We supply builders of laboratory robot cells, who want blood tubes spun without a person in the cell.
Please design a robot-loaded benchtop centrifuge, air-cooled, with a four-place swing-out rotor.

1. It takes 48 tubes up to 16 x 100 mm (110 mm with caps), twelve to a place, 240 g of tubes in each. The tubes' bottoms see at least 4,200 g.
2. It reaches full speed within 60 s and lasts 40,000 runs.
3. The robot loads from above. Each place is presented in turn, every tube position within 2 mm of its taught point, and holds against a 10 N side push at its middle.
4. The way in also passes a microplate of 128 x 86 mm with 10 mm free all round, for a later rotor. It opens or shuts within 6 s and pushes with no more than 50 N.
5. Nothing opens while the rotor's rim moves faster than 2 m/s. Shut, it withstands a 300 N pull anywhere along its front edge. A broken rotor stays inside (IEC 61010-2-020).
6. If every tube breaks, the liquid stays away from drive and electrics.
7. Shut, it measures at most 520 mm wide, 640 deep and 530 high, and weighs at most 90 kg.
8. The cell's table offers four M8 bolts from below, 370 mm apart across and 404 front to back. Two have 12 mm centring sleeves, 2.5 mm proud. After service the machine must return to its taught points.
9. Supply is 230 V single-phase through an IEC C14 inlet, 750 W at most once at speed. Control is by RS-232 on a nine-pin D-sub; a key hands over to controls on the front.
10. We need 150 a year. It is a premium product: reliability comes before price.
11. The maker is a sheet-metal and machining shop that assembles by hand. There is no money for injection moulds or casting dies.

The designer's answer:

**What the spin asks for**

1. *Speed.* The tubes' bottoms swing at 168 mm. There, 4,200 g needs 4,730 rpm. I run at 5,000 rpm, which gives 524² x 0.168 / 9.81 = about 4,700 g, and design the rotor for 5,100.
2. *Load.* A loaded bucket weighs about 0.77 kg, with its centre of mass 141 mm out. At 5,100 rpm it pulls with 0.77 x 534² x 0.141 = 31 kN. That sizes the rotor.

**Letting an arm in through a shut lid**

3. *A hatch in the lid.* Driving the whole lid would swing 12 kg to about 950 mm above the table, in the arm's path. So the lid is for people, and a hatch is for the robot.
4. *The hatch slides.* A flap over a 130 mm opening would stand up in the arm's way. Downward it has no room, because capped tubes end 15 mm below the lid plate. A 4 mm stainless plate slides forward under the hood in acetal guides, each with two 2 mm steel caps that hold it down. The port is 180 x 130 mm, which leaves 26 and 22 mm round a microplate. A travel of 148 mm clears it by 3 mm.
5. *Hatch drive.* A worm gear motor gives 0.5 N m on a 14 mm pinion radius, or 36 N. Its current is limited at 34 N. The worm holds the hatch shut.
6. *The spindle motor also indexes.* An index pin would need its own actuator and interlock. The converter can hold 1.5 N m, which is 13 N at a bucket's middle, so no pin is needed. The encoder has 4,096 steps a turn.

**Carrying 31 kN four times**

7. *Yoke and journals in one piece.* Pressed-in pins of 20 mm would leave 5.75 mm of steel above and below them in the 31.5 mm yoke, and a fit that can fret. I mill the journals from the same 42CrMo4 plate. Each carries 15.5 kN on 20 x 8.5 mm, or 91 MPa of bearing pressure. The R5 roots reach an estimated 360 MPa against a yield of 650, still to be tested.
8. *Buckets milled from 7075.* Steel would weigh almost three times as much and load the journals accordingly. Open slots let a bucket lift off for cleaning. A jog in each slot keeps it from following an adapter up.
9. *Hub on a taper.* A 1:5 taper, 24 to 18 mm, centres the rotor. When undone, the captive collar nut jacks the hub off.

**A drive that may sway, but only so far**

10. *Direct drive.* A two-pole induction motor, built round a bought stator and cage, sits under the rotor. At 5,100 rpm, 540 W gives 1.01 N m; drag is estimated at 0.94. The motor peaks at 3 N m for run-up. A 6204 bearing below fixes the shaft; a 6205 above slides under a wave washer.
11. *Leaning mounts.* Three rubber mounts lean 21 degrees. Their lines meet 26 mm above the journals' plane, so they carry a side load at the rotor mainly along their axes.
12. *Sway limits.* A distance sensor 5 mm from a flag on the motor plate trips on sway. A silicone collar stops the motor at 4 mm, before the hub touches at 8.

**Keeping fragments, liquid and heat in their place**

13. *Guard.* The rotor holds about 0.5 x 0.113 x 534² = 16 kJ. A rolled 5 mm steel ring, a 3 mm floor and a 4 mm lid plate enclose it. Four posts tie the ring to base and deck.
14. *Spills.* A cover round the motor shaft rises about 40 mm, with a gasket under it. The flat of the bowl outside it holds 1.7 l at 40 mm depth; 48 tubes hold under 1 l. A 120 mm skirt on the hub roofs the cover's 100 mm mouth.
15. *Air.* The rotor draws room air through slots near its axis and throws it out at the rear. Two overlapping steel baffles block the straight way out.

**A lid that cannot open early**

16. *Two hooks at the sides.* A hook swings out to 40 mm behind its shaft when it opens. In the middle the guard ring leaves 16, so the hooks stand 161.5 mm to either side on one cross shaft. Their faces are concentric with it, so a pull on the lid cannot turn them.
17. *Lock drive.* A 0.7 N m gear motor through a 2:1 pair gives 1.4 N m nominally. It works against a lid that rises by itself: the gas spring gives 33 N m against 29.4 of weight, only 7 N at the hooks, besides what the gasket's lip takes.
18. *Interlock.* A speed monitor apart from the processor releases hatch and lock only under 30 rpm, and cuts the drive above 5,300. A Hall sensor cross-checks the encoder.

**Housing and place in the cell**

19. *Feet.* Rigid steel feet take the cell's bolts and sleeves. Rubber feet would spoil the taught points.
20. *Skin.* Deck, sides and frames fold from one 2 mm blank. The hood is vacuum-formed ABS, which needs only a simple tool. The bezel is printed.

**Making, at 150 a year**

- Shell, panels, brackets, guard floor, lid plate: laser-cut, bent where needed. Edges need room for bend radii.
- Guard ring: rolled round its floor and welded; the posts are tapped afterwards from one jig.
- Bowl and motor cover: spun, so they are round with generous corners.
- Motor case: sawn from a finned extrusion and bored.
- Shaft, hub, shields, feet: turned; the shaft's seats and taper are ground.
- Yoke, buckets, hinges, hooks: milled. Buckets are hard-anodised.
- Tube adapters: milled polypropylene, with 0.4 mm of play each side for heat.
- Gaskets: pressed silicone in two-part ring moulds.
- Bought: motor parts, bearings, encoder, converter, transformer, gear motors, sensors, mounts, gas spring, fan, connectors.

**Assembly and service**

1. Fit feet and electrics to the base.
2. Build the motor from its lower shield up. Stand it on its mounts with the base screws left loose; their holes allow 3 mm each way.
3. Bolt on the welded guard, set the bowl in it, centre the drive in the bowl and tighten the base screws. Take the bowl out again and lower the shell with lock and hinge bases.
4. Fit bowl, gaskets, cover, rotor, buckets and adapters.
5. Build the lid on a bench, hang it and connect the gas spring.
6. Lay the rear panel behind the machine, connect its mains and earth leads, and fit it. Plug the control board's leads in through the open front.
7. Hook on the front panel last. Removing it reaches the control board.

Motor and sensor leads have slack for sway. The hatch loom passes deck and lid through grommets by the right hinge. The rear panel's leads let it lie behind the machine.

**Check against the brief**

- Tubes and force: met; 48 places, about 4,700 g at 5,000 rpm.
- Run-up: estimated 41 s, to be tested. 40,000 runs: missed. The buckets are estimated good for 50,000, to be tested, and a quarter in hand is less than fatigue scatters, so they must be thickened where stress is highest until the estimate is several times 40,000; the journals then carry more. Where and by how much has to be worked out.
- Tube position: in an evenly filled bucket, 0.6 mm of indexing, 0.5 of bucket play and 0.4 of adapter play make 1.5 mm; the rubber mounts' give is to be tested. At its top a 16 mm tube leans about 1 mm more in its 17 mm bore, 2.5 in all: missed, and by more with thinner tubes. The adapters need bores fitted to each tube size, which have to be worked out. Missed in a bucket filled on one side: four tubes in one outer row tilt it by about 80 g x 19.5 mm / (610 g x 29 mm) = 0.09, or 5 degrees, which moves the tubes' tops by 4 to 5 mm. Filling both outer rows in turn still leaves about 1 mm from a single tube, on top of the play; changing whole, evenly filled adapters avoids it.
- Side push: met in the direction of turning, 13 N. Missed radially: above or below the journals, such a push swings the bucket. A powered steady must hold the presented bucket upright, which also cures the tilt above; it needs an interlock against starting, and its place beside the tubes has to be worked out.
- Microplate: met, at least 19 mm; the tightest place is a front corner of the hood's opening.
- Hatch: 148 / 35 = 4.2 s, met. Force is set to 34 N; to be confirmed on the machine.
- Opening speed: met for the powered hatch and lock. Even a runaway is cut by 38 rpm, 0.74 m/s at the rim. Missed for the emergency release: its key can turn the lock while the rotor still coasts, so the operator must look through the sight glass first. A spring-closed bolt must bar the key until the speed monitor, with a battery for itself, its sensors and the bolt, reads under 30 rpm. The bolt's place and the battery's size have to be worked out.
- 300 N pull: at a front corner it puts about 400 N on one hook. The whole lid is to be tested.
- Burst: to be tested. Over the port only the hatch plate shields the room. At 3 mm it would be a quarter thinner than the lid plate, so it has the same 4 mm, and the doubled steel caps hold down its sides. The sight glass is polycarbonate. The model below still lacks all five changes called for in this list and under the trade-offs, and each holds up its release.
- Spill: the dam is higher than the liquid can stand. Its gasket, the nylon washers under its screws and spray at speed are to be tested.
- Size: met as modelled, 472 x 579 x 478 mm over release plug, knob, key switch and sight glass. Mass: met as modelled, 86 kg. Whether the five changes fit into the 61 mm of depth and 4 kg that are left is still to be checked.
- Table: met; M8 threads at 370 x 404 mm, with sleeve seats 3 mm deep for 2.5. Return to the taught points after service isn't shown: the seats' fit, and how drive and encoder are set again after work on the motor, must be settled first.
- Supply: the converter is limited to 700 W at speed; the total is to be tested. Run-up alone draws about 880 VA.
- Inlet, serial port and key: met, with a C14 inlet, RS-232 on a nine-pin D-sub and a key switch at the rear for the front controls.
- Cost: not costed. 150 a year: not shown; the shop's hours, with 600 buckets to mill, are still to be reckoned. Tooling: met, with no injection moulds or casting dies; the gaskets need pressing moulds and the motor case an extrusion die.

Trade-offs that stay open: torque at top speed has only 7% in hand on an estimated drag, which must be measured; at 4,730 rpm, enough for 4,200 g, it is 1.09 N m against about 0.81. About 500 W goes into 14 l/s of air, which can warm it by up to 30 K. Blood is heat-sensitive, and under 4,730 rpm the force is missed, so the tubes' temperature over a run must be calculated before release and the buyer asked for its limit. That air reaches the room, so the chamber does not contain aerosols. A duct must lead it from the rear outlet to a filtered extractor that draws more than 14 l/s, the surplus through a gap at the duct's mouth, since more air through the rotor would add drag; its room and power have to be worked out. There is no emergency button; the cell must cut the mains, which the buyer has yet to confirm.

design.py (build123d, millimetres) builds the pieces and their assembly, and ends with product, the parts list, where each made piece names the folder of its shop programs. Its other words: bodies: what moves as one, the first standing still; joins: how the copies of a body hold; joints: a tree, each at 0 in the pose drawn; stops: copies that meet at the end of a range; loops: pins that close a linkage; couples: gears, screws, belts and cables; followers: pushed along until they touch; cables: drawn only; order: each copy with the way it comes from, and how far; show: about six seconds of the product at work; yearly: how many are made in a year; spec: the ratings, loads, sizes and flows of such a product; drives: what moves each axis; tools: tool points with their payload. Part 1 of 4:

FILE: design.py
"""Robot-loaded benchtop centrifuge, air-cooled, with a four-place swing-out rotor."""
import math
from functools import cache

from build123d import *


# ---- Housing
WIDTH, DEPTH, DECK, TOP = 470, 550, 412, 477
AXIS_Y = 6  # the rotor stands under the sight glass
FOOT_H, BASE_T = 25, 4
FLOOR = FOOT_H + BASE_T
BASE_W, BASE_FRONT, BASE_REAR = 456, -258, 268
FEET = [(s * 185, y) for y in (-160, 244) for s in (-1, 1)]
FOOT_D, FOOT_HOLE, FOOT_PLAY, FOOT_SLEEVE = 40, 16, 0.05, (12, 3)  # the cell's M8 bolts come up into the feet, two of them through centring sleeves 12 h7
SHELL_T, SHELL_R, SHELL_LIP, SEAM = 2, 2, 20, 0.2
DOOR_W, DOOR_TOP, DOOR_GAP = 422, 363, 1.5  # the opening that the front panel fills
PANEL_T, PANEL_R, PANEL_LIP, PANEL_HEAD, PANEL_FOOT = 1.5, 1, 16, 25.5, 31
SHELL_SCREWS = [(s * 219.5, y) for y in (-235, 0, 235) for s in (-1, 1)]
PANEL_SCREWS = [(x, -250) for x in (-170, 170)]
REAR_SCREWS = [(s * 220, z) for z in (60, 215, 370) for s in (-1, 1)]
REAR_W, REAR_LOW, REAR_HIGH = 456, 33, 404
FAN_AT, INLET_AT, KEY_AT, SERIAL_AT = (0, 240), (130, 110), (-120, 160), (-120, 95)  # x and z in the rear panel
LID_CABLE, GROMMET_HOLE, GROMMET_BORE, RELEASE_HOLE = (192, 222), 16, 11, 12
LID_SENSOR, LID_SENSOR_GAP, SENSOR_D, SENSOR_L = (-200, -240), 3, 12, 50

# ---- Control unit: x and y from the middle of its cut-out, z out of the front face
CONTROL_Z, CONTROL_CUT = 291.5, (301, 89)
BEZEL, BEZEL_RIM, BEZEL_FLANGE, BEZEL_BACK = (298, 86), 0.8, (328, 100), -4.5
FOIL, FOIL_CORNER, FOIL_T, FOIL_KNOB, KEY_RISE, KEY_WALL = (291, 80), 2, 0.3, 9, 0.8, 0.1
WINDOW_AT, WINDOW, WINDOW_CORNER, DISPLAY = (-29, 4.5), (195, 12), 1.5, (214, 26)
KEYS = [(-112 + 33 * k, -23, 21, 12.5) for k in range(6)] + [(125.5, -23 + 24 * k, 25, 14) for k in range(3)]  # x, y, width, height
KNOB_AT, KNOB_D, KNOB_GAP, KNOB_H = (93, 4.5), 26, 1.2, 16
KNOB_SCREW_Z, KNOB_FLAT = 8, 1.5
BOARD_T, PANEL_BOARD, PANEL_BOARD_Z = 1.6, (290, 78), -12.5
PANEL_BOARD_SCREWS = [(x, y) for y in (-33, 33) for x in (-95.5, -29.5, 36.5, 110)]
BEZEL_STUDS = [(x, y) for y in (-30, 30) for x in (-157, 157)]
DISPLAY_PINS = [(-60 + 2.54 * k, 14) for k in range(16)]
KNOB_PINS, KNOB_LUG, KNOB_SEAT = [(-2.5, -7.5), (0, -7.5), (2.5, -7.5)], 5.6, 6.5  # EC11 encoder

# ---- Chamber and guard
BOWL_R, BOWL_T, BOWL_FLOOR, BOWL_CORNER, BOWL_RIM, BOWL_LIP, BOWL_FLANGE = 195, 1, 255, 40, 415, 3, 207
DECK_HOLE, MOTOR_HOLE = 398, 168
GUARD_R, GUARD_T, GUARD_LOW, GUARD_HIGH, GUARD_FLOOR_T = 201, 5, 245, 408, 3
GUARD_FLOOR_Z, POST = BOWL_FLOOR - BOWL_T - GUARD_FLOOR_T, 20
POST_R = GUARD_R + GUARD_T + POST / 2
DIAGONALS = (45, 135, 225, 315)
COVER_T, COVER_HOLE, COVER_FLANGE, COVER_SCREW_R = 1.5, 100, 102, 94
COVER_LINE = [(COVER_HOLE / 2, 40), (57, 40), (81.5, 22), (83, COVER_T), (COVER_FLANGE, COVER_T)]  # its upper face
COVER_RADII = (5, 5, 3.5)
SEAL_T, SEAL_BEAD, SEAL_COLLAR, SWAY_STOP = 2, 0.6, 6, 4  # the motor meets the collar before the hub (8 clear) meets the cover or a bucket (9.5) the bowl
COVER_Z, SEAL_WASHER = BOWL_FLOOR + SEAL_T, (7, 3.2, 0.5)
OUTLET_AT, OUTLET_ANGLE = 100, 18  # the rim gasket has no lip over this arc at the rear: 63 x 6, which throttles the air to 14 l/s
OUTLET_LEAN = 5  # of the lip's two ends, and of the mould's shut-off beside them
GASKET_PIP = (205, 4)  # radius and diameter; it clocks the outlet to the baffles
BAFFLE_R, BAFFLE_W, BAFFLE_T, BAFFLE_ARC, BAFFLE_SCREW_ARC, BAFFLE_STEP = 221, 12, 8, 52, 28, 18  # one hangs from the lid plate, one stands a step further out on the deck

# ---- Suspension
LEAN, MOUNT_ANGLES, SUPPORT_T, SUPPORT_BEND = 21, (30, 150, 270), 4, 4
LOWER_FLAT, LOWER_TAB, MOUNT_ALONG, LOWER_SCREW_R = 100, (50, 54), 30, 90
CENTRING_HOLE, CENTRING_WASHER = 14, (23, 8.4, 4)  # the drive shifts 3 either way, and is centred in the bowl by a gauge on its shaft; DIN 6340
UPPER_FLAT, UPPER_TAB = 80, (40, 33)
MOUNT_D, MOUNT_H, STRUT_AF, STRUT_L = 40, 30, 19, 55
SIN, COS = math.sin(math.radians(LEAN)), math.cos(math.radians(LEAN))
LEG = SUPPORT_T + MOUNT_H + STRUT_L  # from the lower tab's underside to the upper tab's
STRUT_ALONG = MOUNT_ALONG + (LOWER_FLAT - UPPER_FLAT - LEG * SIN) / COS
MOTOR_Z = FLOOR + (MOUNT_ALONG - STRUT_ALONG) * SIN + LEG * COS + SUPPORT_T
SWAY_Z, SWAY_R, SWAY_T, SWAY_D, SWAY_GAP = 222, 116, 3, 18, 5  # the imbalance sensor reads 0 to 10; the sway stop keeps its gap between 1 and 9
FLAG_W, FLAG_R = 40, UPPER_FLAT + SUPPORT_BEND + SUPPORT_T  # its flat steel target, a tab of the upper support; it needs 30 x 30

# ---- Motor and rotor: heights above the upper support plate
MOTOR_D, CASE_WALL_D, CASE_LOW, CASE_HIGH, TIE_R = 150, 130, 14, 144, 68.5
FINS, FIN_T, FIN_STEP, TIE_BOSS = 7, 3, 10, 13
STATOR_D, STATOR_BORE, STACK_LOW, STACK_HIGH, STEP_BORE = 120, 62, 42, 112, 118
SHRINK, CAGE_SHRINK, STATOR_SCREW_Z = 0.1, 0.06, (STACK_LOW + STACK_HIGH) / 2  # case and cage go on hot
MOTOR_SCREW_R, MOTOR_THREAD, MOTOR_EARTH = 52, (6, 10), (83, 0)
SPIGOT, PILOT_D, PILOT_H, SHIELD_RIM, SHIELD_TOP = 3, 70, 6, 152, 164
LOWER_BEARING, LOWER_BEARING_Z, LOWER_SHOULDER_D = (20, 47, 14), 3.2, 41  # 6204, the fixed bearing; its outer ring stands 0.2 proud of its shield, and the cap clamps it
LOWER_BEARING_TOP, BEARING_CAP, BEARING_SCREW_R = LOWER_BEARING_Z + LOWER_BEARING[2], (68, 3), 28.5
CIRCLIP_T, CIRCLIP_GROOVE = 1.2, (19, 1.3)  # DIN 471 20, under its inner ring
UPPER_BEARING, UPPER_BEARING_Z = (25, 52, 15), 141  # 6205; its outer ring slides, and the wave washer presses it down
CREEP_RING, CREEP_GROOVE, CREEP_Z = (52, 2), (55.4, 2.7), UPPER_BEARING_Z + UPPER_BEARING[2] / 2  # an O-ring, squeezed 15%, keeps that ring from creeping round under unbalance
WAVE, WAVE_H, SHIM = (51.6, 43.5, 0.6), 2.4, (52, 42, 0.5)  # 4.8 high when free, 42 N/mm: 100 N, and 75 to 125 over a stack of 0.6 either way
WAVE_PRESS, WAVE_SEAT = 0.3, UPPER_BEARING_Z + UPPER_BEARING[2] + WAVE_H  # the washer is drawn 0.3 into the bearing's outer ring
CAGE_BORE, STUB_D, NECK_D, SHAFT_LOW, SHAFT_HIGH, THREAD_LOW = 30, 7.97, 24.6, -20, 275, 250  # the stub ends 2 short of the encoder's cap
TAPER, TAPER_D, TAPER_L = 1 / 5, 24, 30  # DIN 254 taper 1:5, which centres and carries the hub
SEAT_D, SEAT_PLAY = TAPER_D - TAPER * TAPER_L, 0.1  # above the taper, for the key
LEAD_R, LEAD_ANGLE, GLAND, ENCODER_SCREW_R, CODE_R, HALL_SCREW, SENSOR_THREAD = 48, 330, (16, 1.5), 28, 36, 9, (3, 7)
MOTOR_CABLE_D, WIRING_R, WIRING_W, WIRING_ARC, WIRING_FLOOR = 9, 43, 28, 40, 8  # the pocket in which its cores are crimped to the stator's leads
HALL_LEAD, HALL_LEAD_HOLE, HALL_LEAD_MOUTH = (69.5, 185), 4.5, 7  # radius and angle: between two fins
KEY_W, KEY_L, KEY_Z, KEY_IN, KEY_OUT = 6, 25, 225, 3.5, 2.8  # DIN 6885 A
HUB_KEYWAY = KEY_W + 0.06  # DIN 6885 sliding fit, D10: the hub still slides over the key when the yoke's press fit has closed it
HUB_Z, HUB_FLANGE_D, HUB_FLANGE_T, HUB_D, HUB_SPIGOT, HUB_PRESS, HUB_SCREW_R = 171, 84, 10, 58, 32, 0.06, 23
SLINGER_D, SLINGER_T, SLINGER_RISE = 120, 2, 6  # the hub's skirt roofs the motor cover's mouth, 10 past its edge, and sheds what falls on it onto the cover's slope
MAGNET_ANGLES = (0, 30, 90, 180, 210, 270)  # the rotor's code, the same on both sides for balance
YOKE_Z, YOKE_T = 218.5, 31.5
HUB_PROUD = 3  # the spigot stands so far above the yoke, and centres the nut's cage
HUB_L = YOKE_Z + YOKE_T + HUB_PROUD - HUB_Z
ROTOR_WASHER, ROTOR_NUT, NUT_COLLAR = (24, 13, 2.5), (18, 18), (25, 4)  # ISO 7089 and DIN 6331, M12; 20 N m draws the hub down with 8.5 kN
NUT_CAGE_H, NUT_LIFT, NUT_CAGE_BORES = 15, 1, (HUB_SPIGOT + 0.15, 26, 22)  # undone by the lift, the nut's collar meets the cage and jacks the hub off its taper: 4.3 kN at most, 10 N m
PIVOT_R, WORKING_R, PIVOT_Z = 112, 168, MOTOR_Z + YOKE_Z + YOKE_T / 2
FORK_IN, FORK_OUT, FORK_END, ARM = 61.5, 67, 130, 10  # capped tubes 110 long swing 5 clear of the arms
JOURNAL_D, JOURNAL_PLAY, JOURNAL_L, JOURNAL_ROOT, JOURNAL_NOSE = 20, 0.04, 16, 5, 2  # in one piece with the yoke; 15.5 kN on 20 x 8.5 at 5100 rpm, and 360 MPa in the root against a yield of 650
BUCKET, BUCKET_TOP, BUCKET_FLOOR, BUCKET_CORNER, BUCKET_HEEL = (70, 90), 24, 6, 13, 8  # the heel is bevelled at 30 degrees
EAR_Y, EAR_W, EAR_FOOT, EAR_R = FORK_IN - JOURNAL_ROOT - 0.5, 33, (-50, -15), 20
SLOT_W, SLOT_ROOT, SLOT_JOG = JOURNAL_D + 0.1, 2, (2, 6)
CUP_ROOT, CUP_LEAD, GRIP_NOTCH, GRIP_NOTCH_Z = 5, 2, (44, 16), -22  # the notches bare 16 of the adapter's sides for a gripper
ADAPTER, ADAPTER_CORNER, ADAPTER_FLOOR, ADAPTER_PLAY, ADAPTER_LEAD = (61.6, 81.6), 9, 3, 0.4, CUP_ROOT  # the play lets the warm plastic grow; both lead-ins slope at 30 degrees, and the adapter's clears the cup's root
GRIP_W, GRIP_DEEP, GRIP_BELOW = 6, 1.2, 5  # the groove for the gripper's fingers
BORE_D, BORE_DEEP, BORE_PITCH, BORE_LEAD, SEAT_R = 17, 50, 19.5, 0.7, 8  # for blood tubes to 16 x 100
BORES = [(BORE_PITCH * (i - 1), BORE_PITCH * (k - 1.5)) for i in range(3) for k in range(4)]
TUBE_SEAT = PIVOT_R - WORKING_R
CUP_SEAT = TUBE_SEAT - ADAPTER_FLOOR

# ---- Lid: heights above the lid plate's top
LID_Z, LID_T, LID_R, LID_LIP = 428, 4, 4, 16
LID_HALF, LID_FRONT, LID_REAR = 214, -255, 248  # the plate's flat
HOOD, HOOD_Y, HOOD_RIM, HOOD_CORNER, HOOD_EDGE, HOOD_DRAFT, HOOD_T = (458, 527), -6.5, 415, 14, 5, 1.5, 3.5
HOOD_H = TOP - HOOD_RIM
OPENING, OPENING_Y, OPENING_R, OPENING_EDGE = (180, 160), 136, 32, 2
GLASS_D, GLASS_HOLE, GLASS_FLANGE = 25, 25.2, (33, 1.2)
TRIM_T, TRIM_H, TRIM_UNDER, RIB_PITCH, RIB_GROOVE = 1.8, 10, 1.2, 4, (2, 0.3)
AIR_SLOT, AIR_SLOTS, OUTLET_H = (4, 50), [(s * x, AXIS_Y - 4) for s in (-1, 1) for x in range(58, 75, 8)], 9
HOOD_POSTS = [(s * x, y) for x, y in ((196, -232), (60, -150), (198, 120), (120, 236)) for s in (-1, 1)]
HOOD_POST_D, HOOD_POST_H = 18, TOP - HOOD_T - LID_Z
PORT, PORT_Y, PORT_R = (180, 130), 120, 30  # passes an ANSI/SLAS microplate of 128 x 86
HATCH, HATCH_T, HATCH_Z, HATCH_TRAVEL = (248, 160), LID_T, 2, 148  # as thick as the lid plate, since it alone shields the room over the port
SHAFT_IN, WALL_T, WALL_TOP, BEAM_SLOT, BEAM_Z = (190, 132), 1.5, 45, (146, 3.5), 32
WALL_FOOT, WALL_APRON = 14, (93, 30)
GUIDE_X, GUIDE_Y, GUIDE, GUIDE_PLAY, GUIDE_SCREW_X, GUIDE_PITCH = 118, 43, (20, 330), 0.3, 131.5, 77
GUIDE_H = HATCH_Z + HATCH_T + 0.5
GUIDE_HOLES = [k * GUIDE_PITCH for k in range(-2, 3)]
CAP_T, CAP_X, SPACER_H, WIPER, SILL = 2, 117, 7, (186, 10, 13), 9
CAPS_Z = GUIDE_H + 2 * CAP_T  # two steel caps on each guide hold the hatch down; they end 0.5 under the hatch motor
WALL_Z = CAPS_Z + SPACER_H
MODULE, PINION_TEETH, GEAR_TEETH, BACKLASH, FACE, PINION_HUB, PINION_BORE = 1, 28, 56, 0.1, 6, (14, 6), 6.02
RACK_X, RACK_Y, RACK, RACK_SCREWS = 103, 94, (8, 180, 8), (-34, 16, 66)
PINION_Y, PINION_Z = 18, HATCH_Z + HATCH_T + RACK[2] - MODULE + MODULE * PINION_TEETH / 2
DRIVE_X, DRIVE_EAR = CAP_X - CAP_T, (-33, 16)  # the hatch motor's face, and its ear about the pinion
WORM_HOLES = [(x, y) for x in (-25, 8) for y in (-9, 9)]
SWITCH_X, SWITCH_HOLES, SWITCH_T, SWITCH_SETTING, NUT_PLATE = 85, (-4.75, 4.75), 6.4, 4.5, (20, 10, 3)  # M2 screws in wide holes set each switch by 1.2 either way
LEVER_AT, LEVER_L, LEVER_T, LEVER_FREE, LEVER_SET, LEVER_TRAVEL = (-8.6, 7.6), 16, 0.3, 12.5, 3.6, 10.5  # degrees; set midway between its click and its bottom
SWITCH_REACH = LEVER_AT[1] + LEVER_L * math.sin(math.radians(LEVER_SET)) + LEVER_T / 2
HATCH_ENDS = (PORT_Y + HATCH[1] / 2, PORT_Y - HATCH[1] / 2 - HATCH_TRAVEL)
LID_PLUG, LID_PLUG_HOLES, LOOM_CLIP, CLIP_SCREW_X = (180, 75), [(0, -23), (0, 23)], (174, 140), 11.5
LOOM_SCREW = (LOOM_CLIP[0] + CLIP_SCREW_X, LOOM_CLIP[1])

# ---- Hinges and gas spring
HINGE_X, HINGE_Y, HINGE_H, LID_OPEN = 150, 265, 20, 70
HINGE_Z = DECK + HINGE_H
HINGE_W, HINGE_FLOOR, HINGE_FOOT, CHEEK_R, FORK_GAP, HINGE_SCREWS = 44, 8, (-33, 10), 9, 24.4, (-25, -3)
LEAF_W, LEAF_T, LEAF_L, KNUCKLE_R, LEAF_SCREWS = 22, 10, 110, 11, (-100, -26)
LEAF_LOW = LID_Z - HINGE_Z
HINGE_BORE, BUSH_SEAT, HINGE_PIN_D, NOTCH, CLIP_GROOVE = 8, 10, 7.95, (50, 32), (6, 0.75)  # DIN 6799 6
STRAP_W, STRAP_T, STRAP_FLAT, STRAP_END_R = 40, 6, (200, 270), 9
SPRING_X, SPRING_TOP, SPRING_LOW, ANCHOR_T, STUD_COLLAR = -193, (199, 406), (200, 204), 4, 6  # 33 N m shut and 20 open, against 29.4 and 10 of weight
ANCHOR_X = SPRING_X - 5 - STUD_COLLAR  # the inner face of both anchors
SPRING_SLOT, LUG_W, STAND_W = ((-213, 165), (-170, 228)), 32, 50
LUG_SCREWS = [(ANCHOR_X + 16, SPRING_TOP[0] + y) for y in (-10, 10)]
STAND_SCREWS = [(ANCHOR_X + 16, SPRING_LOW[0] + y) for y in (-8, 8)]

# ---- Lock
LOCK_Y, LOCK_Z, LOCK_TURN, LOCK_BORE, LOCK_SHAFT_D, LOCK_SHAFT_ENDS = -216, 365, 45, 12, 11.95, (-182, 189)
CHEEK_X, CARRIER_T, CARRIER_SPAN, CHEEK_STEP, TONGUE = 167, 3, (-268, -188), -246, (-263, -255, 352)
PANEL_PIVOT, PANEL_TILT = (0, -245, DOOR_TOP - 2), 3  # the front panel is hooked onto the tongues, and swung in below
CARRIER_SCREWS = [(s * 130, y) for y in (-252, -204) for s in (-1, 1)]
HOOK_X, HOOK_T, HOOK_HUB, BEAK_IN, BEAK_OUT, TAIL = 161.5, 8, 12, 31.1, 40, (-27, -10, -2)
HOOK_BACK = ((HOOK_HUB, -20), (BEAK_OUT, 44))  # radius and angle
STRIKER_W, STRIKER_T, STRIKER_EYE, STRIKER_BAR, STRIKER_FOOT = 26, 4, (13, 11), 8, (42, 24)
STRIKER_SLOT, STRIKER_SLOT_Y = (STRIKER_W + 4, 26), LOCK_Y - 5.5
LID_TILT = 1.2  # the lid is hooked on with its rear raised so far, which lifts its baffle over the gasket
STRIKER_SCREWS = [(x, -20) for x in (-12, 12)]
GEAR_X, GEAR_HUB, CROSS_PIN = 181, (24, 8.7), 4
GEAR_PIN_X = GEAR_X - GEAR_HUB[1] / 2
LOCK_MOTOR_Z = LOCK_Z - MODULE * (PINION_TEETH + GEAR_TEETH) / 2
SPUR_OFF, SPUR_RING = 7, 15.5
SPUR_HOLES = [(SPUR_RING * math.cos(math.radians(a)), SPUR_RING * math.sin(math.radians(a)) - SPUR_OFF) for a in (30, 150, 210, 330)]
LOCK_SWITCH = (LOCK_Y - 18.5, LOCK_Z + TAIL[1] - SWITCH_REACH)

# ---- Electrics on the base plate: place, and fixing holes about it
TRANSFORMER_AT, TRANSFORMER_HOLES = (0, 207), [(x, y) for x in (-61, 61) for y in (-42, 42)]
FILTER_AT, FILTER_HOLES = (122, 215), [(0, -38), (0, 38)]
CONVERTER_AT, CONVERTER_HOLES = (172, -50), [(0, -72), (0, 72)]
RESISTOR_AT, RESISTOR_HOLES = (-175, -45), [(0, -75), (0, 75)]
SUPPLY_AT, SUPPLY_HOLES = (85, -193), [(x, y) for x in (-37, 37) for y in (-31, 31)]
EARTH_BAR, EARTH_BAR_HOLES, EARTH_WAYS = (95, 135), [(0, -32), (0, 32)], range(-20, 21, 8)
CONTROL_AT, CONTROL_BOARD, CONTROL_HOLES, STANDOFF_H = (-55, -193), (150, 80), [(x, s * y) for x, y in ((-70, 35), (0, 20), (70, 35)) for s in (-1, 1)], 10

PITCH = {2: 0.4, 3: 0.5, 4: 0.7, 5: 0.8, 6: 1, 8: 1.25, 12: 1.75}
CLEAR, SUNK = {3: 3.4, 4: 4.5, 5: 5.5, 6: 6.6, 8: 9}, 6.8  # the countersink takes an ISO 10642 M3
CLINCH = {4: (7.9, 2, 5.4), 5: (8.7, 2, 6.4), 6: (11, 4, 8.7)}  # body, height, shank
UP, DOWN = (Align.CENTER, Align.CENTER, Align.MIN), (Align.CENTER, Align.CENTER, Align.MAX)


# ---- Features that many pieces share
def polar(r, angle, about=(0, 0)):
    return about[0] + r * math.cos(math.radians(angle)), about[1] + r * math.sin(math.radians(angle))


def shifted(spots, by):
    return [(x + by[0], y + by[1]) for x, y in spots]


def corners(x0, y0, x1, y1):
    return [(x0, y0), (x1, y0), (x1, y1), (x0, y1)]


def level(z):
    return Plane.XY.offset(z)


def under(z):
    """A plane that looks down, for holes from below; its y is the piece's -y."""
    return Plane((0, 0, z), (1, 0, 0), (0, 0, -1))


def local(plane, points):
    """Points of three coordinates are the piece's, and are laid onto the plane."""
    return [tuple(plane.to_local_coords(Vector(p)))[:2] if len(p) == 3 else p for p in points]


def sheet(plane, points, t, mode=Mode.ADD):
    """A flat of thickness t on the plane."""
    outline = Face(Wire.make_polygon([plane.from_local_coords(p) for p in local(plane, points)]))
    extrude(outline, amount=t, dir=plane.z_dir, mode=mode)


def fold(plane, at, toward, width, t, r, angle, length=0):
    """Bends the sheet at an edge, up for a positive angle, and gives the leg's plane: x along the bend, y away from it."""
    root = plane.location * Location(local(plane, [at])[0], toward - 90)
    axis_z = t + r if angle > 0 else -r
    section = Face(Wire.make_polygon([(-width / 2, 0, 0), (width / 2, 0, 0), (width / 2, 0, t), (-width / 2, 0, t)]))
    add(root * Solid.revolve(section, abs(angle), Axis((0, 0, axis_z), (math.copysign(1, angle), 0, 0))))
    leg = Plane(root * Pos(0, 0, axis_z) * Rot(angle, 0, 0) * Pos(0, 0, -axis_z))
    if length:
        sheet(leg, corners(-width / 2, 0, width / 2, length), t)
    return leg


def cut(plane, spots, shape, depth):
    """Cuts a shape at each spot, from the plane into the piece; a negative depth cuts along the plane's normal."""
    faces = [plane * Pos(p) * f for p in local(plane, spots) for f in shape.faces()]
    extrude(faces, amount=abs(depth), dir=plane.z_dir * -math.copysign(1, depth), mode=Mode.SUBTRACT)


def rounded(w, h, r=0):
    with BuildSketch() as shape:
        if 2 * r >= min(w, h):
            SlotOverall(max(w, h), min(w, h), rotation=90 * (h > w))
        elif r:
            RectangleRounded(w, h, r)
        else:
            Rectangle(w, h)
    return shape.sketch


def rounded_cut(plane, shape, depth, r):
    """As cut, for one shape, with a radius round its floor."""
    into = plane.z_dir * -math.copysign(1, depth)
    cutter = extrude(plane * shape.face(), amount=abs(depth), dir=into, mode=Mode.PRIVATE).solid()
    add(cutter.fillet(r, cutter.faces().sort_by(Axis(plane.origin, into))[-1].edges()), mode=Mode.SUBTRACT)


def bevel(face, edges, width, angle):
    """Chamfers edges of a face: so wide on the face, and sloping at that angle to it."""
    chamfer(edges, width, width * math.tan(math.radians(angle)), reference=face)


def holes(plane, spots, d, depth):
    cut(plane, spots, Face(Wire.make_circle(d / 2)), depth)


def tapped(plane, spots, d, depth):
    """Blind threads, drilled three pitches deeper."""
    holes(plane, spots, d, depth)
    holes(plane, spots, round(d - PITCH[d], 1), depth + 3 * PITCH[d])


def turned(points, mode=Mode.ADD):
    """Revolves a half section of (r, z) about z."""
    revolve(Face(Wire.make_polygon([(r, 0, z) for r, z in points])), Axis.Z, mode=mode)


def steps(rows, start, edge=0.5):
    """The outside of a shaft from (diameter, end) rows, with its outer edges chamfered."""
    points, ds = [], [0, *(d for d, _ in rows), 0]
    for k, (d, end) in enumerate(rows):
        low, high = (edge if d - other > 2 * edge + 0.5 else max(d - other, 0) / 2 for other in (ds[k], ds[k + 2]))
        points += [(d / 2 - low, start)] * bool(low) + [(d / 2, start + low), (d / 2, end - high)] + [(d / 2 - high, end)] * bool(high)
        start = end
    return [p for k, p in enumerate(points) if k == 0 or math.dist(p, points[k - 1]) > 1e-6]


def solid(outside):
    return [(0, outside[0][1]), *outside, (0, outside[-1][1])]


def near(sketch, points):
    return [sketch.vertices().sort_by_distance(p)[0] for p in points]


def spun_line(points, radii):
    with BuildLine() as line:
        Polyline(*points)
        for p, r in zip(points[1:], radii):
            fillet(near(line, [p]), r)
    return line.wire()


def spun_wall(points, radii, t):
    """The section of a spun wall: a line with rounded corners, and its copy t to the right."""
    return Plane.XZ * Face(spun_line(points, radii).offset_2d(t, side=Side.RIGHT, closed=True))


def involute(teeth):
    """A spur wheel's outline, 20 degrees, with a tooth on +x."""
    r = MODULE * teeth / 2
    base, root, tip = r * math.cos(math.radians(20)), r - 1.25 * MODULE, r + MODULE
    roll = lambda at: math.degrees(math.tan(math.acos(min(base / at, 1))) - math.acos(min(base / at, 1)))
    half = lambda at: math.degrees((math.pi * MODULE / 2 - BACKLASH) / (2 * r)) + roll(r) - roll(at)
    tooth = [[(at, -half(at)) for at in (root, r, tip)], [(tip, side * half(tip)) for side in (-1, 0, 1)], [(at, half(at)) for at in (tip, r, root)],
             [(root, half(root)), (root, 180 / teeth), (root, 360 / teeth - half(root))]]
    return Face(Wire([Edge.make_three_point_arc(*[polar(at, a + 360 / teeth * k) for at, a in arc]) for k in range(teeth) for arc in tooth]))


AXIS = (0, AXIS_Y)
POSTS = [polar(POST_R, a, AXIS) for a in DIAGONALS]
TIES = [polar(TIE_R, a) for a in DIAGONALS]
COVER_SCREWS = [polar(COVER_SCREW_R, a) for a in DIAGONALS]
BAFFLE_HOLES = [polar(BAFFLE_R, OUTLET_AT + s * BAFFLE_SCREW_ARC / 2) for s in (-1, 1)]
DECK_BAFFLE, GASKET_PIP_AT = polar(BAFFLE_STEP, OUTLET_AT, AXIS), polar(GASKET_PIP[0], OUTLET_AT)
MOTOR_SCREWS = [polar(MOTOR_SCREW_R, a) for a in MOUNT_ANGLES]
BEARING_SCREWS = [polar(BEARING_SCREW_R, a) for a in MOUNT_ANGLES]
HUB_SCREWS = [polar(HUB_SCREW_R, a) for a in DIAGONALS]
LOWER_SCREWS = [polar(LOWER_SCREW_R, a + 60) for a in MOUNT_ANGLES]
HINGE_HOLES = [(s * HINGE_X, HINGE_Y + y) for s in (-1, 1) for y in HINGE_SCREWS]
LEAF_HOLES = [(s * HINGE_X, HINGE_Y + y) for s in (-1, 1) for y in LEAF_SCREWS]
STRIKER_HOLES = [p for s in (-1, 1) for p in shifted(STRIKER_SCREWS, (s * HOOK_X, LOCK_Y))]
CAP_SCREWS = [(s * GUIDE_SCREW_X, GUIDE_Y + GUIDE_HOLES[k]) for s in (-1, 1) for k in (0, 1, 3)]
WALL_SCREWS = [(s * GUIDE_SCREW_X, GUIDE_Y + GUIDE_HOLES[k]) for s in (-1, 1) for k in (2, 4)]
END_SWITCHES = [(SWITCH_X, HATCH_ENDS[0] + SWITCH_REACH), (SWITCH_X, HATCH_ENDS[1] - SWITCH_REACH)]
END_SWITCH_SCREWS = [(x + dx, y) for x, y in END_SWITCHES for dx in SWITCH_HOLES]
HATCH_STOPS = [(RACK_X, HATCH_ENDS[0] + 3.5), (RACK_X, HATCH_ENDS[1] - 3.5)]  # the heads of two M4 screws, in line with the rack
UNIT_SCREWS, CONVERTER_SCREWS = shifted(FILTER_HOLES, FILTER_AT) + shifted(RESISTOR_HOLES, RESISTOR_AT), shifted(CONVERTER_HOLES, CONVERTER_AT)
BASE_NUTS = shifted(TRANSFORMER_HOLES, TRANSFORMER_AT) + STAND_SCREWS
FAN_HOLES = corners(-52.5, -52.5, 52.5, 52.5)  # 120 mm fan
INLET_HOLES, SERIAL_HOLES = [(-20, 0), (20, 0)], [(-12.5, 0), (12.5, 0)]  # IEC 60320 C14; D-sub 9
SERIAL_CUT, SERIAL_CORNER, SERIAL_LEAN = (20.5, 11.4), 3.4, 10  # IEC 60807 cut-out for a D-sub 9 that is mounted from behind; the plug's shell enters it


# ---- Housing
def make_base_plate():
    top = level(BASE_T)
    with BuildPart() as base:
        with BuildSketch():
            with Locations((0, (BASE_FRONT + BASE_REAR) / 2)):
                RectangleRounded(BASE_W, BASE_REAR - BASE_FRONT, 6)
        extrude(amount=BASE_T)
        holes(top, BASE_NUTS, CLINCH[6][2], BASE_T)
        holes(top, UNIT_SCREWS + CONVERTER_SCREWS + shifted(EARTH_BAR_HOLES, EARTH_BAR), 4, BASE_T)
        holes(top, shifted(CONTROL_HOLES, CONTROL_AT), 3, BASE_T)
        holes(top, shifted(SUPPLY_HOLES, SUPPLY_AT), CLEAR[3], BASE_T)
        holes(top, SHELL_SCREWS + PANEL_SCREWS, CLEAR[5], BASE_T)
        holes(top, POSTS, CLEAR[8], BASE_T)
        holes(top, shifted(LOWER_SCREWS, AXIS), CENTRING_HOLE, BASE_T)
        holes(top, FEET, FOOT_HOLE, BASE_T)
        cut(top, [(s * x, y + 12 * k) for x, y in ((102, -128), (150, 56)) for s in (-1, 1) for k in range(6)], rounded(60, 6, 3), BASE_T)  # air slots
    return base.part


FOOT_TOP = FLOOR - 0.5
FOOT_OUT = steps([(FOOT_D, FOOT_H), (FOOT_HOLE - FOOT_PLAY, FOOT_TOP)], 0)
FOOT_IN = [(FOOT_SLEEVE[0] / 2 + 0.3, 0), (FOOT_SLEEVE[0] / 2, 0.3), (FOOT_SLEEVE[0] / 2, FOOT_SLEEVE[1]), (4, FOOT_SLEEVE[1])]


def make_foot():
    """Rigid, so that the cell's bolt can be drawn tight and the robot finds its points again; the motor has its own rubber mounts."""
    with BuildPart() as foot:
        turned(FOOT_OUT + [(4, FOOT_TOP)] + FOOT_IN[::-1])
    return foot.part


def make_shell():
    """Deck, both sides and the frames at front and rear, from one blank."""
    t, r, bend = SHELL_T, SHELL_R, SHELL_T + SHELL_R
    hx, hy, high, low = WIDTH / 2 - bend, DEPTH / 2 - bend, DECK - bend, FLOOR + bend
    deck, jamb = level(DECK - t), DOOR_W / 2
    mitre = high - (hx - jamb)  # the mitres are welded and ground; their seams are drawn open
    with BuildPart() as shell:
        sheet(deck, corners(-hx, -hy, hx, hy), t)
        for s in (-1, 1):
            wall = fold(deck, (s * hx, 0), 90 - 90 * s, 2 * hy, t, r, -90, high - low)
            foot = fold(wall, (0, high - low), 90, 2 * hy - 2 * SEAM, t, r, -90, SHELL_LIP)
            holes(foot, [(x, y, 0) for x, y in SHELL_SCREWS if x * s > 0], CLINCH[5][2], -t)
            for end in (-1, 1):  # the corners keep their bend reliefs
                lip = fold(wall, (end * hy, (high - low + SEAM) / 2), 90 - 90 * end, high - low - SEAM, t, r, -90)
                outline = [(hx, high - SEAM), (jamb, mitre - SEAM), (jamb, FLOOR), (hx - t, FLOOR), (hx, low)]
                sheet(lip, [(s * x, 0, z) for x, z in outline], t)
                if lip.origin.Y > 0:
                    holes(lip, [(x, 0, z) for x, z in REAR_SCREWS if x * s > 0], CLINCH[4][2], -t)
            if s < 0:
                holes(wall, [(0, LOCK_Y, LOCK_Z)], RELEASE_HOLE, -t)  # emergency release
        for toward, edge in ((270, DOOR_TOP), (90, mitre - 2)):
            band = fold(deck, polar(hy, toward), toward, 2 * (hx - SEAM), t, r, -90)
            half = [(hx - SEAM, high), (jamb - SEAM, mitre), (jamb - SEAM, edge)]
            sheet(band, [(x, 0, z) for x, z in half] + [(-x, 0, z) for x, z in half[::-1]], t)
        holes(deck, [AXIS], DECK_HOLE, -t)
        holes(deck, POSTS + HINGE_HOLES, CLEAR[6], -t)
        holes(deck, CARRIER_SCREWS, CLEAR[5], -t)
        holes(deck, shifted(BAFFLE_HOLES, DECK_BAFFLE) + shifted([GASKET_PIP_AT], AXIS), CLEAR[4], -t)
        holes(deck, [LID_CABLE], GROMMET_HOLE, -t)
        holes(deck, [LID_SENSOR], SENSOR_D + 0.4, -t)
        cut(deck, [(s * HOOK_X, STRIKER_SLOT_Y) for s in (-1, 1)], rounded(*STRIKER_SLOT, 2), -t)
        (x0, y0), (x1, y1) = SPRING_SLOT
        cut(deck, [((x0 + x1) / 2, (y0 + y1) / 2)], rounded(x1 - x0, y1 - y0, 3), -t)
    return shell.part


def make_front_panel():
    t, r, bend = PANEL_T, PANEL_R, PANEL_T + PANEL_R
    hx, low, high = DOOR_W / 2 - DOOR_GAP - bend, FLOOR + bend, DOOR_TOP - DOOR_GAP - bend
    face = Plane.XZ.offset(DEPTH / 2 - t)
    with BuildPart() as panel:
        sheet(face, corners(-hx, low, hx, high), t)
        for s in (-1, 1):
            fold(face, (s * hx, (low + high) / 2), 90 - 90 * s, high - low - 2 * SEAM, t, r, -90, PANEL_LIP)
        head = fold(face, (0, high), 90, 2 * hx - 2 * SEAM, t, r, -90, PANEL_HEAD)
        slots = [(s * (CHEEK_X + CARRIER_T / 2), (TONGUE[0] + TONGUE[1]) / 2, 0) for s in (-1, 1)]
        cut(head, slots, rounded(CARRIER_T + 1.5, TONGUE[1] - TONGUE[0] + 0.6), -t)  # for the lock carrier's tongues
        foot = fold(face, (0, low), 270, 2 * hx - 2 * SEAM, t, r, -90, PANEL_FOOT)
        holes(foot, [(x, y, 0) for x, y in PANEL_SCREWS], CLINCH[5][2], -t)
        cut(face, [(0, CONTROL_Z)], rounded(*CONTROL_CUT, 4), -t)
    return panel.part


def serial_cutout():
    with BuildSketch() as cutout:
        Trapezoid(*SERIAL_CUT, 90 - SERIAL_LEAN, rotation=180)
        fillet(cutout.vertices(), SERIAL_CORNER)
    return cutout.sketch


def make_rear_panel():
    top, t = level(PANEL_T), PANEL_T
    with BuildPart() as panel:
        with BuildSketch():
            with Locations((0, (REAR_LOW + REAR_HIGH) / 2)):
                RectangleRounded(REAR_W, REAR_HIGH - REAR_LOW, 4)
        extrude(amount=t)
        holes(top, REAR_SCREWS + shifted(FAN_HOLES, FAN_AT), CLEAR[4], t)
        for y in range(-49, 50, 7):  # fan grille
            cut(top, [(FAN_AT[0], FAN_AT[1] + y)], rounded(round(2 * math.sqrt(56**2 - y**2)), 4, 2), t)
        cut(top, [INLET_AT], rounded(27.5, 47.5, 2), t)
        holes(top, shifted(INLET_HOLES, INLET_AT) + shifted(SERIAL_HOLES, SERIAL_AT), CLEAR[3], t)
        cut(top, [SERIAL_AT], serial_cutout(), t)
        holes(top, [KEY_AT], 22.3, t)
        cut(top, [(KEY_AT[0], KEY_AT[1] + 11)], rounded(3.2, 3.9), t)
    return panel.part


# ---- Control unit
def make_bezel():
    with BuildPart() as bezel:
        extrude(level(BEZEL_BACK) * rounded(*BEZEL_FLANGE, 4), amount=-BEZEL_BACK - PANEL_T)
        extrude(level(-PANEL_T) * rounded(*BEZEL, 3.5), amount=PANEL_T + BEZEL_RIM)
        cut(level(BEZEL_RIM), [(0, 0)], rounded(FOIL[0] + 0.8, FOIL[1] + 0.8, 2.4), BEZEL_RIM)
        with BuildSketch(level(PANEL_BOARD_Z)):
            with Locations(*PANEL_BOARD_SCREWS):
                Circle(3.75)
        extrude(amount=BEZEL_BACK - PANEL_BOARD_Z)
        holes(level(PANEL_BOARD_Z), PANEL_BOARD_SCREWS, 2.3, -10)
        cut(level(BEZEL_BACK), [WINDOW_AT], rounded(DISPLAY[0] + 1, DISPLAY[1] + 1), -1.8)
        cut(level(0), [WINDOW_AT], rounded(WINDOW[0] + 0.6, WINDOW[1] + 0.6), -BEZEL_BACK)
        holes(level(0), [key[:2] for key in KEYS], 10, -BEZEL_BACK)
        holes(level(0), [KNOB_AT], 8, -BEZEL_BACK)
        holes(level(0), BEZEL_STUDS, 3.6, -BEZEL_BACK)
        holes(level(-PANEL_T), BEZEL_STUDS, 5.4, 1.2)
    return bezel.part


def key_pads(z, grow):
    """The keys' embossed ovals, as they stand on a face at z."""
    oval = lambda x, y, w, h, up: Pos(x, y, z + up * KEY_RISE) * Wire([Edge.make_ellipse(w / 2 + grow - up * 1.5, h / 2 + grow - up * 1.5)])
    return [Solid.make_loft([oval(*key, 0), oval(*key, 1)], ruled=True) for key in KEYS]


def make_key_foil():
    with BuildPart() as foil:
        extrude(rounded(*FOIL, FOIL_CORNER), amount=FOIL_T)
        add(key_pads(FOIL_T, 0))
        add(key_pads(0, -KEY_WALL), mode=Mode.SUBTRACT)
        cut(level(FOIL_T), [WINDOW_AT], rounded(*WINDOW, WINDOW_CORNER), FOIL_T)
        holes(level(FOIL_T), [KNOB_AT], FOIL_KNOB, FOIL_T)
    return foil.part


KNOB_TAPER, KNOB_EDGE, KNOB_BORES = 1, 1.5, ((8, 4.5), (6.1, 14.2))  # drills and their depths to the point; for a 6 mm D shaft


def make_knob():
    with BuildPart() as knob:
        Cone(KNOB_D / 2, KNOB_D / 2 - KNOB_TAPER, KNOB_H, align=UP)
        fillet(knob.edges().sort_by(Axis.Z)[-1], KNOB_EDGE)
        for d, depth in KNOB_BORES:
            turned([(0, 0), (d / 2, 0), (d / 2, depth - d / 2 * math.tan(math.radians(20))), (0, depth)], Mode.SUBTRACT)
        holes(Plane.XZ, [(0, KNOB_SCREW_Z)], 3, KNOB_D)  # set screw
    return knob.part


def make_panel_board():
    top = level(BOARD_T)
    with BuildPart() as board:
        Box(*PANEL_BOARD, BOARD_T, align=UP)
        holes(top, PANEL_BOARD_SCREWS, 3.2, BOARD_T)
        holes(top, DISPLAY_PINS + shifted(KNOB_PINS, KNOB_AT), 1, BOARD_T)
        cut(top, shifted([(-KNOB_LUG, 0), (KNOB_LUG, 0)], KNOB_AT), rounded(1.5, 2.8, 0.75), BOARD_T)
    return board.part


def make_control_board():
    with BuildPart() as board:
        Box(*CONTROL_BOARD, BOARD_T, align=UP)
        holes(level(BOARD_T), CONTROL_HOLES, 3.2, BOARD_T)
    return board.part


# ---- Chamber and guard
def make_guard_ring():
    with BuildPart() as ring:
        with BuildSketch():
            Circle(GUARD_R + GUARD_T)
            Circle(GUARD_R, mode=Mode.SUBTRACT)
        extrude(amount=GUARD_HIGH - GUARD_LOW)
    return ring.part


def make_guard_floor():
    """The rolled ring is drawn tight round it before its seam is welded, and so takes its size from it."""
    with BuildPart() as floor:
        Cylinder(GUARD_R - 0.2, GUARD_FLOOR_T, align=UP)
        holes(Plane.XY, [(0, 0)], MOTOR_HOLE, -GUARD_FLOOR_T)
        holes(Plane.XY, COVER_SCREWS, 3, -GUARD_FLOOR_T)
    return floor.part


POST_H, POST_THREADS = DECK - SHELL_T - FLOOR, ((8, 16), (6, 20))
REAR_POST_H = POST_H - STRAP_T  # a hinge strap lies on it


def post(height):
    """Both threads are cut after welding, from one jig for all four posts."""
    Box(POST, POST, height, align=UP)
    tapped(under(0), [(0, 0)], *POST_THREADS[0])
    tapped(level(height), [(0, 0)], *POST_THREADS[1])


def make_front_post():
    with BuildPart() as bar:
        post(POST_H)
    return bar.part


def make_rear_post():
    with BuildPart() as bar:
        post(REAR_POST_H)
    return bar.part


BOWL_H, BOWL_RADII = BOWL_RIM + BOWL_T - BOWL_FLOOR, (BOWL_CORNER, BOWL_LIP + BOWL_T)
BOWL_LINE = [(MOTOR_HOLE / 2, 0), (BOWL_R, 0), (BOWL_R, BOWL_H), (BOWL_FLANGE, BOWL_H)]  # its inner face


def make_bowl():
    with BuildPart() as bowl:
        revolve(spun_wall(BOWL_LINE, BOWL_RADII, BOWL_T), Axis.Z)
        holes(Plane.XY, COVER_SCREWS, CLEAR[3], BOWL_T)
    return bowl.part


def make_motor_cover():
    with BuildPart() as cover:
        revolve(spun_wall(COVER_LINE, COVER_RADII, COVER_T), Axis.Z)
        holes(level(COVER_T), COVER_SCREWS, CLEAR[3], COVER_T)
    return cover.part


SEAL_IN, SEAL_FOOT = MOTOR_D / 2 + SWAY_STOP, MOTOR_HOLE / 2
SEAL_SECTION = [(SEAL_IN, -SEAL_COLLAR), (SEAL_FOOT - 1, -SEAL_COLLAR), (SEAL_FOOT, 2 - SEAL_COLLAR), (SEAL_FOOT, 0), (COVER_FLANGE, 0), (COVER_FLANGE, SEAL_T), (COVER_FLANGE - 1.2, SEAL_T),
                (COVER_FLANGE - 1.8, SEAL_T + SEAL_BEAD), (COVER_FLANGE - 2.4, SEAL_T + SEAL_BEAD), (COVER_FLANGE - 3, SEAL_T), (SEAL_IN, SEAL_T)]


def make_cover_gasket():
    """The cover squeezes its bead, and so dams a spill 40 deep; its collar lines the floor's hole and stops the motor's sway."""
    with BuildPart() as gasket:
        turned(SEAL_SECTION)
        holes(level(SEAL_T), COVER_SCREWS, CLEAR[3], SEAL_T)
    return gasket.part


GASKET_H = LID_Z - LID_T - DECK + 1.2  # the lid plate bends its lip down by a sixth
GASKET_IN, GASKET_OUT, RIM_LOW, RIM_HIGH = BOWL_R + 4, BOWL_FLANGE + 2.8, BOWL_RIM - DECK, BOWL_RIM + BOWL_T - DECK
GASKET_SECTION = [(GASKET_IN + 2, 0), (GASKET_OUT, 0), (GASKET_OUT, RIM_HIGH + 2), (GASKET_IN + 3, GASKET_H), (GASKET_IN + 0.5, GASKET_H), (GASKET_IN + 5.5, RIM_HIGH + 4),
                  (GASKET_IN + 5.5, RIM_HIGH + 2.2), (GASKET_IN, RIM_HIGH + 2.2), (GASKET_IN, RIM_HIGH), (BOWL_FLANGE, RIM_HIGH), (BOWL_FLANGE, RIM_LOW), (GASKET_IN + 2, RIM_LOW)]


def air_outlet():
    """The sector in which the gasket has no lip; it widens upward."""
    ends = [polar(2 * GASKET_OUT, OUTLET_AT + s * OUTLET_ANGLE / 2) for s in (-1, 1)]
    spread = GASKET_H * math.tan(math.radians(OUTLET_LEAN)) / math.sin(math.radians(OUTLET_ANGLE / 2))
    low = Wire.make_polygon([(x, y, RIM_HIGH + 2) for x, y in [(0, 0), *ends]])
    return Solid.extrude(Face(low), (*polar(-spread, OUTLET_AT), GASKET_H))


def make_rim_gasket():
    """A channel that wraps the bowl's flange and lies on the deck, with a lip that leans in under the lid."""
    with BuildPart() as gasket:
        turned(GASKET_SECTION)
        add(air_outlet(), mode=Mode.SUBTRACT)
        with Locations(GASKET_PIP_AT):
            Cylinder(GASKET_PIP[1] / 2, SHELL_T, align=DOWN)
    return gasket.part


def make_outlet_baffle():
    """The air goes over the gasket, under the lid's baffle and over the deck's; splinters and spray meet steel, and fall on the deck between them."""
    with BuildPart() as baffle:
        with BuildSketch():
            SlotArc(Edge.make_three_point_arc(*[polar(BAFFLE_R, OUTLET_AT + s * BAFFLE_ARC / 2) for s in (-1, 0, 1)]), BAFFLE_W)
        extrude(amount=BAFFLE_T)
        holes(level(BAFFLE_T), BAFFLE_HOLES, 4, BAFFLE_T)
    return baffle.part


# ---- Suspension
def support(flat, tab, along):
    """A hexagonal plate with three tabs that rise at the mounts' lean."""
    with BuildSketch() as hexagon:
        RegularPolygon(flat, 6, major_radius=False)
        fillet(hexagon.vertices(), 12)
    extrude(hexagon.sketch, amount=SUPPORT_T)
    for a in MOUNT_ANGLES:
        leg = fold(Plane.XY, polar(flat, a), a, tab[0], SUPPORT_T, SUPPORT_BEND, LEAN)
        w, end = tab[0] / 2, tab[1]
        sheet(leg, [(-w, 0), (w, 0), (w, end - 8), (w - 8, end), (8 - w, end), (-w, end - 8)], SUPPORT_T)
        holes(leg, [(0, along)], CLEAR[8], -SUPPORT_T)


def make_lower_support():
    with BuildPart() as plate:
        support(LOWER_FLAT, LOWER_TAB, MOUNT_ALONG)
        holes(Plane.XY, LOWER_SCREWS, CLEAR[8], -SUPPORT_T)
        holes(Plane.XY, [(0, 0)], 80, -SUPPORT_T)
    return plate.part

def make_upper_support():
    with BuildPart() as plate:
        support(UPPER_FLAT, UPPER_TAB, STRUT_ALONG)
        fold(Plane.XY, (0, UPPER_FLAT), 90, FLAG_W, SUPPORT_T, SUPPORT_BEND, 90, round(SWAY_Z + FLAG_W / 2 - MOTOR_Z - SUPPORT_BEND))
        holes(Plane.XY, TIES, 10.5, -SUPPORT_T)  # for the heads of the case screws
        holes(Plane.XY, MOTOR_SCREWS, CLEAR[6], -SUPPORT_T)
        holes(Plane.XY, [MOTOR_EARTH], 4, -SUPPORT_T)
        holes(Plane.XY, [(0, 0)], PILOT_D + 0.4, -SUPPORT_T)
        cut(Plane.XY.rotated((0, 0, LEAD_ANGLE)), [(LEAD_R - 12, 0)], rounded(48, 24, 12), -SUPPORT_T)  # clears the cable gland
    return plate.part


STRUT_THREADS = (26, 16)


def make_strut():
    with BuildPart() as strut:
        with BuildSketch():
            RegularPolygon(STRUT_AF / 2, 6, major_radius=False)
        extrude(amount=STRUT_L)
        holes(under(0), [(0, 0)], 6.8, STRUT_L)
        holes(under(0), [(0, 0)], 8, STRUT_THREADS[0])
        holes(level(STRUT_L), [(0, 0)], 8, STRUT_THREADS[1])
    return strut.part


def make_sensor_bracket():
    """It hangs under the guard's floor; its origin lies on that face, over the leg's front."""
    t, foot, drop = SWAY_T, level(-SWAY_T), GUARD_FLOOR_Z - SWAY_Z
    with BuildPart() as bracket:
        sheet(foot, corners(-20, 2 * t, 20, 27), t)
        leg = fold(foot, (0, 2 * t), 270, 40, t, t, -90, drop + 18 - 2 * t)
        holes(leg, [(0, 0, -drop)], SWAY_D + 0.5, -t)
    return bracket.part


# ---- Motor
def case_section():
    with BuildSketch() as section:
        for a in DIAGONALS:
            with Locations(Rot(0, 0, a)):
                Rectangle(MOTOR_D / 2, TIE_BOSS, align=(Align.MIN, Align.CENTER))
            for k in range(FINS):
                with Locations(Rot(0, 0, a + 45 + FIN_STEP * (k - FINS // 2))):
                    Rectangle(MOTOR_D / 2, FIN_T, align=(Align.MIN, Align.CENTER))
        Circle(CASE_WALL_D / 2)
        Circle(MOTOR_D / 2, mode=Mode.INTERSECT)
    return section.sketch


CASE_L, TIE_DEEP = CASE_HIGH - CASE_LOW, 15
CASE_BORE = [(STEP_BORE / 2 + 0.5, 0), (STEP_BORE / 2, 0.5), (STEP_BORE / 2, STACK_LOW - CASE_LOW), ((STATOR_D - SHRINK) / 2, STACK_LOW - CASE_LOW),
             ((STATOR_D - SHRINK) / 2, CASE_L - 0.5), ((STATOR_D - SHRINK) / 2 + 0.5, CASE_L)]


def make_motor_case():
    with BuildPart() as case:
        extrude(case_section(), amount=CASE_L)
        turned(solid(CASE_BORE), Mode.SUBTRACT)
        tapped(under(0), TIES, 5, TIE_DEEP)
        tapped(level(CASE_L), TIES, 5, TIE_DEEP)
        holes(Plane.YZ.rotated((0, 0, DIAGONALS[0])), [(0, STATOR_SCREW_Z - CASE_LOW)], 5, -MOTOR_D / 2)
    return case.part


LOWER_SHIELD_OUT = steps([(PILOT_D, 0), (MOTOR_D, CASE_LOW), (STEP_BORE - 0.05, CASE_LOW + SPIGOT)], -PILOT_H)
LOWER_SEAT_R = LOWER_BEARING[1] / 2 + 0.01
LOWER_SHIELD_IN = [(16, -PILOT_H), (16, LOWER_BEARING_Z - 1.5), (LOWER_SHOULDER_D / 2, LOWER_BEARING_Z - 1.5), (LOWER_SHOULDER_D / 2, LOWER_BEARING_Z), (LOWER_SEAT_R, LOWER_BEARING_Z),
                   (LOWER_SEAT_R, CASE_LOW + SPIGOT - 0.5), (LOWER_SEAT_R + 0.5, CASE_LOW + SPIGOT)]
ENCODER_SCREWS, LEAD_AT = [(-ENCODER_SCREW_R, 0), (ENCODER_SCREW_R, 0)], polar(LEAD_R, LEAD_ANGLE)


def wiring_pocket():
    with BuildSketch() as pocket:
        SlotArc(Edge.make_three_point_arc(*[polar(WIRING_R, LEAD_ANGLE + s * WIRING_ARC / 2) for s in (-1, 0, 1)]), WIRING_W)
    return pocket.sketch


def make_lower_shield():
    with BuildPart() as shield:
        turned(LOWER_SHIELD_OUT + LOWER_SHIELD_IN[::-1])
        cut(level(CASE_LOW + SPIGOT), [(0, 0)], wiring_pocket(), CASE_LOW + SPIGOT - WIRING_FLOOR)
        holes(level(CASE_LOW), TIES, CLEAR[5], CASE_LOW)
        holes(level(CASE_LOW + SPIGOT), BEARING_SCREWS, CLEAR[4], CASE_LOW + SPIGOT + PILOT_H)
        holes(level(CASE_LOW + SPIGOT), [LEAD_AT], GLAND[0], CASE_LOW + SPIGOT)
        tapped(under(-PILOT_H), ENCODER_SCREWS, *SENSOR_THREAD)
        tapped(under(0), [(*p, 0) for p in MOTOR_SCREWS], *MOTOR_THREAD)
    return shield.part


def make_bearing_cap():
    """Three screws draw it onto the outer ring with 5 kN, which holds 1.5 kN of unbalance by friction."""
    with BuildPart() as cap:
        Cylinder(BEARING_CAP[0] / 2, BEARING_CAP[1], align=UP)
        holes(Plane.XY, [(0, 0)], LOWER_SHOULDER_D, -BEARING_CAP[1])
        holes(Plane.XY, BEARING_SCREWS, 4, -BEARING_CAP[1])
    return cap.part


UPPER_SEAT_R, UPPER_FACE, UPPER_SHOULDER = UPPER_BEARING[1] / 2 + 0.01, CASE_HIGH - SPIGOT, WAVE_SEAT + SHIM[2]
UPPER_SHIELD_OUT = steps([(STATOR_D - SHRINK - 0.05, CASE_HIGH), (MOTOR_D, SHIELD_RIM)], UPPER_FACE) + [(62, SHIELD_RIM), (50, SHIELD_TOP)]
UPPER_SHIELD_IN = [(UPPER_SEAT_R + 0.5, UPPER_FACE), (UPPER_SEAT_R, UPPER_FACE + 0.5), (UPPER_SEAT_R, UPPER_SHOULDER), (13.5, UPPER_SHOULDER), (13.5, SHIELD_TOP)]
HALL_SCREWS = [(-CODE_R, -HALL_SCREW), (-CODE_R, HALL_SCREW)]


def make_upper_shield():
    with BuildPart() as shield:
        turned(UPPER_SHIELD_OUT + UPPER_SHIELD_IN[::-1])
        holes(level(SHIELD_RIM), TIES, CLEAR[5], SHIELD_RIM - CASE_HIGH)
        holes(level(CREEP_Z + CREEP_GROOVE[1] / 2), [(0, 0)], *CREEP_GROOVE)
        with Locations((*polar(*HALL_LEAD), SHIELD_RIM)):
            CounterSinkHole(HALL_LEAD_HOLE / 2, HALL_LEAD_MOUTH / 2, counter_sink_angle=90)
        tapped(level(SHIELD_TOP), HALL_SCREWS, *SENSOR_THREAD)
    return shield.part


TAPER_LINE = [(d / 2, HUB_Z + (TAPER_D - d) / TAPER) for d in (NECK_D, SEAT_D - SEAT_PLAY)]  # it runs on past both ends of the hub's
SHAFT_ROWS = [(STUB_D, -2), (LOWER_BEARING[0] + 0.01, LOWER_BEARING_TOP), (26, STACK_LOW - 6), (34, STACK_LOW), (CAGE_BORE + CAGE_SHRINK, STACK_HIGH),
              (29, UPPER_BEARING_Z), (UPPER_BEARING[0] + 0.01, UPPER_BEARING_Z + UPPER_BEARING[2]), (NECK_D, HUB_Z), (SEAT_D - SEAT_PLAY, THREAD_LOW - 4),
              (9.4, THREAD_LOW), (12, SHAFT_HIGH)]


def tapered(outside, taper=TAPER_LINE):
    """The shaft's outside, with the taper in place of the step at the hub."""
    return [p for p in outside if p[1] < taper[0][1]] + taper + [p for p in outside if p[1] > taper[1][1]]


def make_motor_shaft():
    """With its cage on, it is balanced at the end rings to ISO 21940 G 2.5."""
    with BuildPart() as shaft:
        turned(solid(tapered(steps(SHAFT_ROWS, SHAFT_LOW))))
        turned(corners(CIRCLIP_GROOVE[0] / 2, LOWER_BEARING_Z - CIRCLIP_GROOVE[1], LOWER_BEARING[0], LOWER_BEARING_Z), Mode.SUBTRACT)
        cut(Plane.YZ.offset(SEAT_D / 2), [(0, KEY_Z)], rounded(KEY_W, KEY_L, KEY_W / 2), KEY_IN)
    return shaft.part


# ---- Rotor
# Hub, yoke and nut cage are balanced as one on a taper mandrel, to G 2.5, by spot-drilling the arms' heads; the buckets are matched within 0.5 g.
SLINGER_TOP = HUB_FLANGE_T + SLINGER_T
HUB_OUT = (steps([(HUB_FLANGE_D, HUB_FLANGE_T), (SLINGER_D, SLINGER_TOP)], 0)[:-1]
           + steps([(HUB_D, YOKE_Z - HUB_Z), (HUB_SPIGOT + HUB_PRESS, HUB_L)], SLINGER_TOP + SLINGER_RISE - 0.5)[1:])
HUB_IN = [(TAPER_D / 2 + 0.5, 0), ((TAPER_D - 0.5 * TAPER) / 2, 0.5), (SEAT_D / 2, TAPER_L), (SEAT_D / 2, HUB_L)]
MAGNETS, MAGNET_HOLE, HUB_THREAD = [polar(CODE_R, a) for a in MAGNET_ANGLES], (6.1, 3), (6, 15)


def make_rotor_hub():
    with BuildPart() as hub:
        turned(HUB_OUT + HUB_IN[::-1])
        sheet(Plane.XY, corners(0, -HUB_KEYWAY / 2, SEAT_D / 2 + KEY_OUT, HUB_KEYWAY / 2), HUB_L, Mode.SUBTRACT)
        tapped(level(YOKE_Z - HUB_Z), HUB_SCREWS, *HUB_THREAD)
        holes(Plane.XY, MAGNETS, MAGNET_HOLE[0], -MAGNET_HOLE[1])
        with Locations(*[(x, y, MAGNET_HOLE[1]) for x, y in MAGNETS]):
            Cone(MAGNET_HOLE[0] / 2, 0, 0.3 * MAGNET_HOLE[0], align=UP, mode=Mode.SUBTRACT)  # the drill's point
    return hub.part


NUT_SEAT = HUB_PROUD + ROTOR_WASHER[2]  # above the yoke
NUT_CAGE_OUT = steps([(HUB_D, NUT_CAGE_H)], 0)
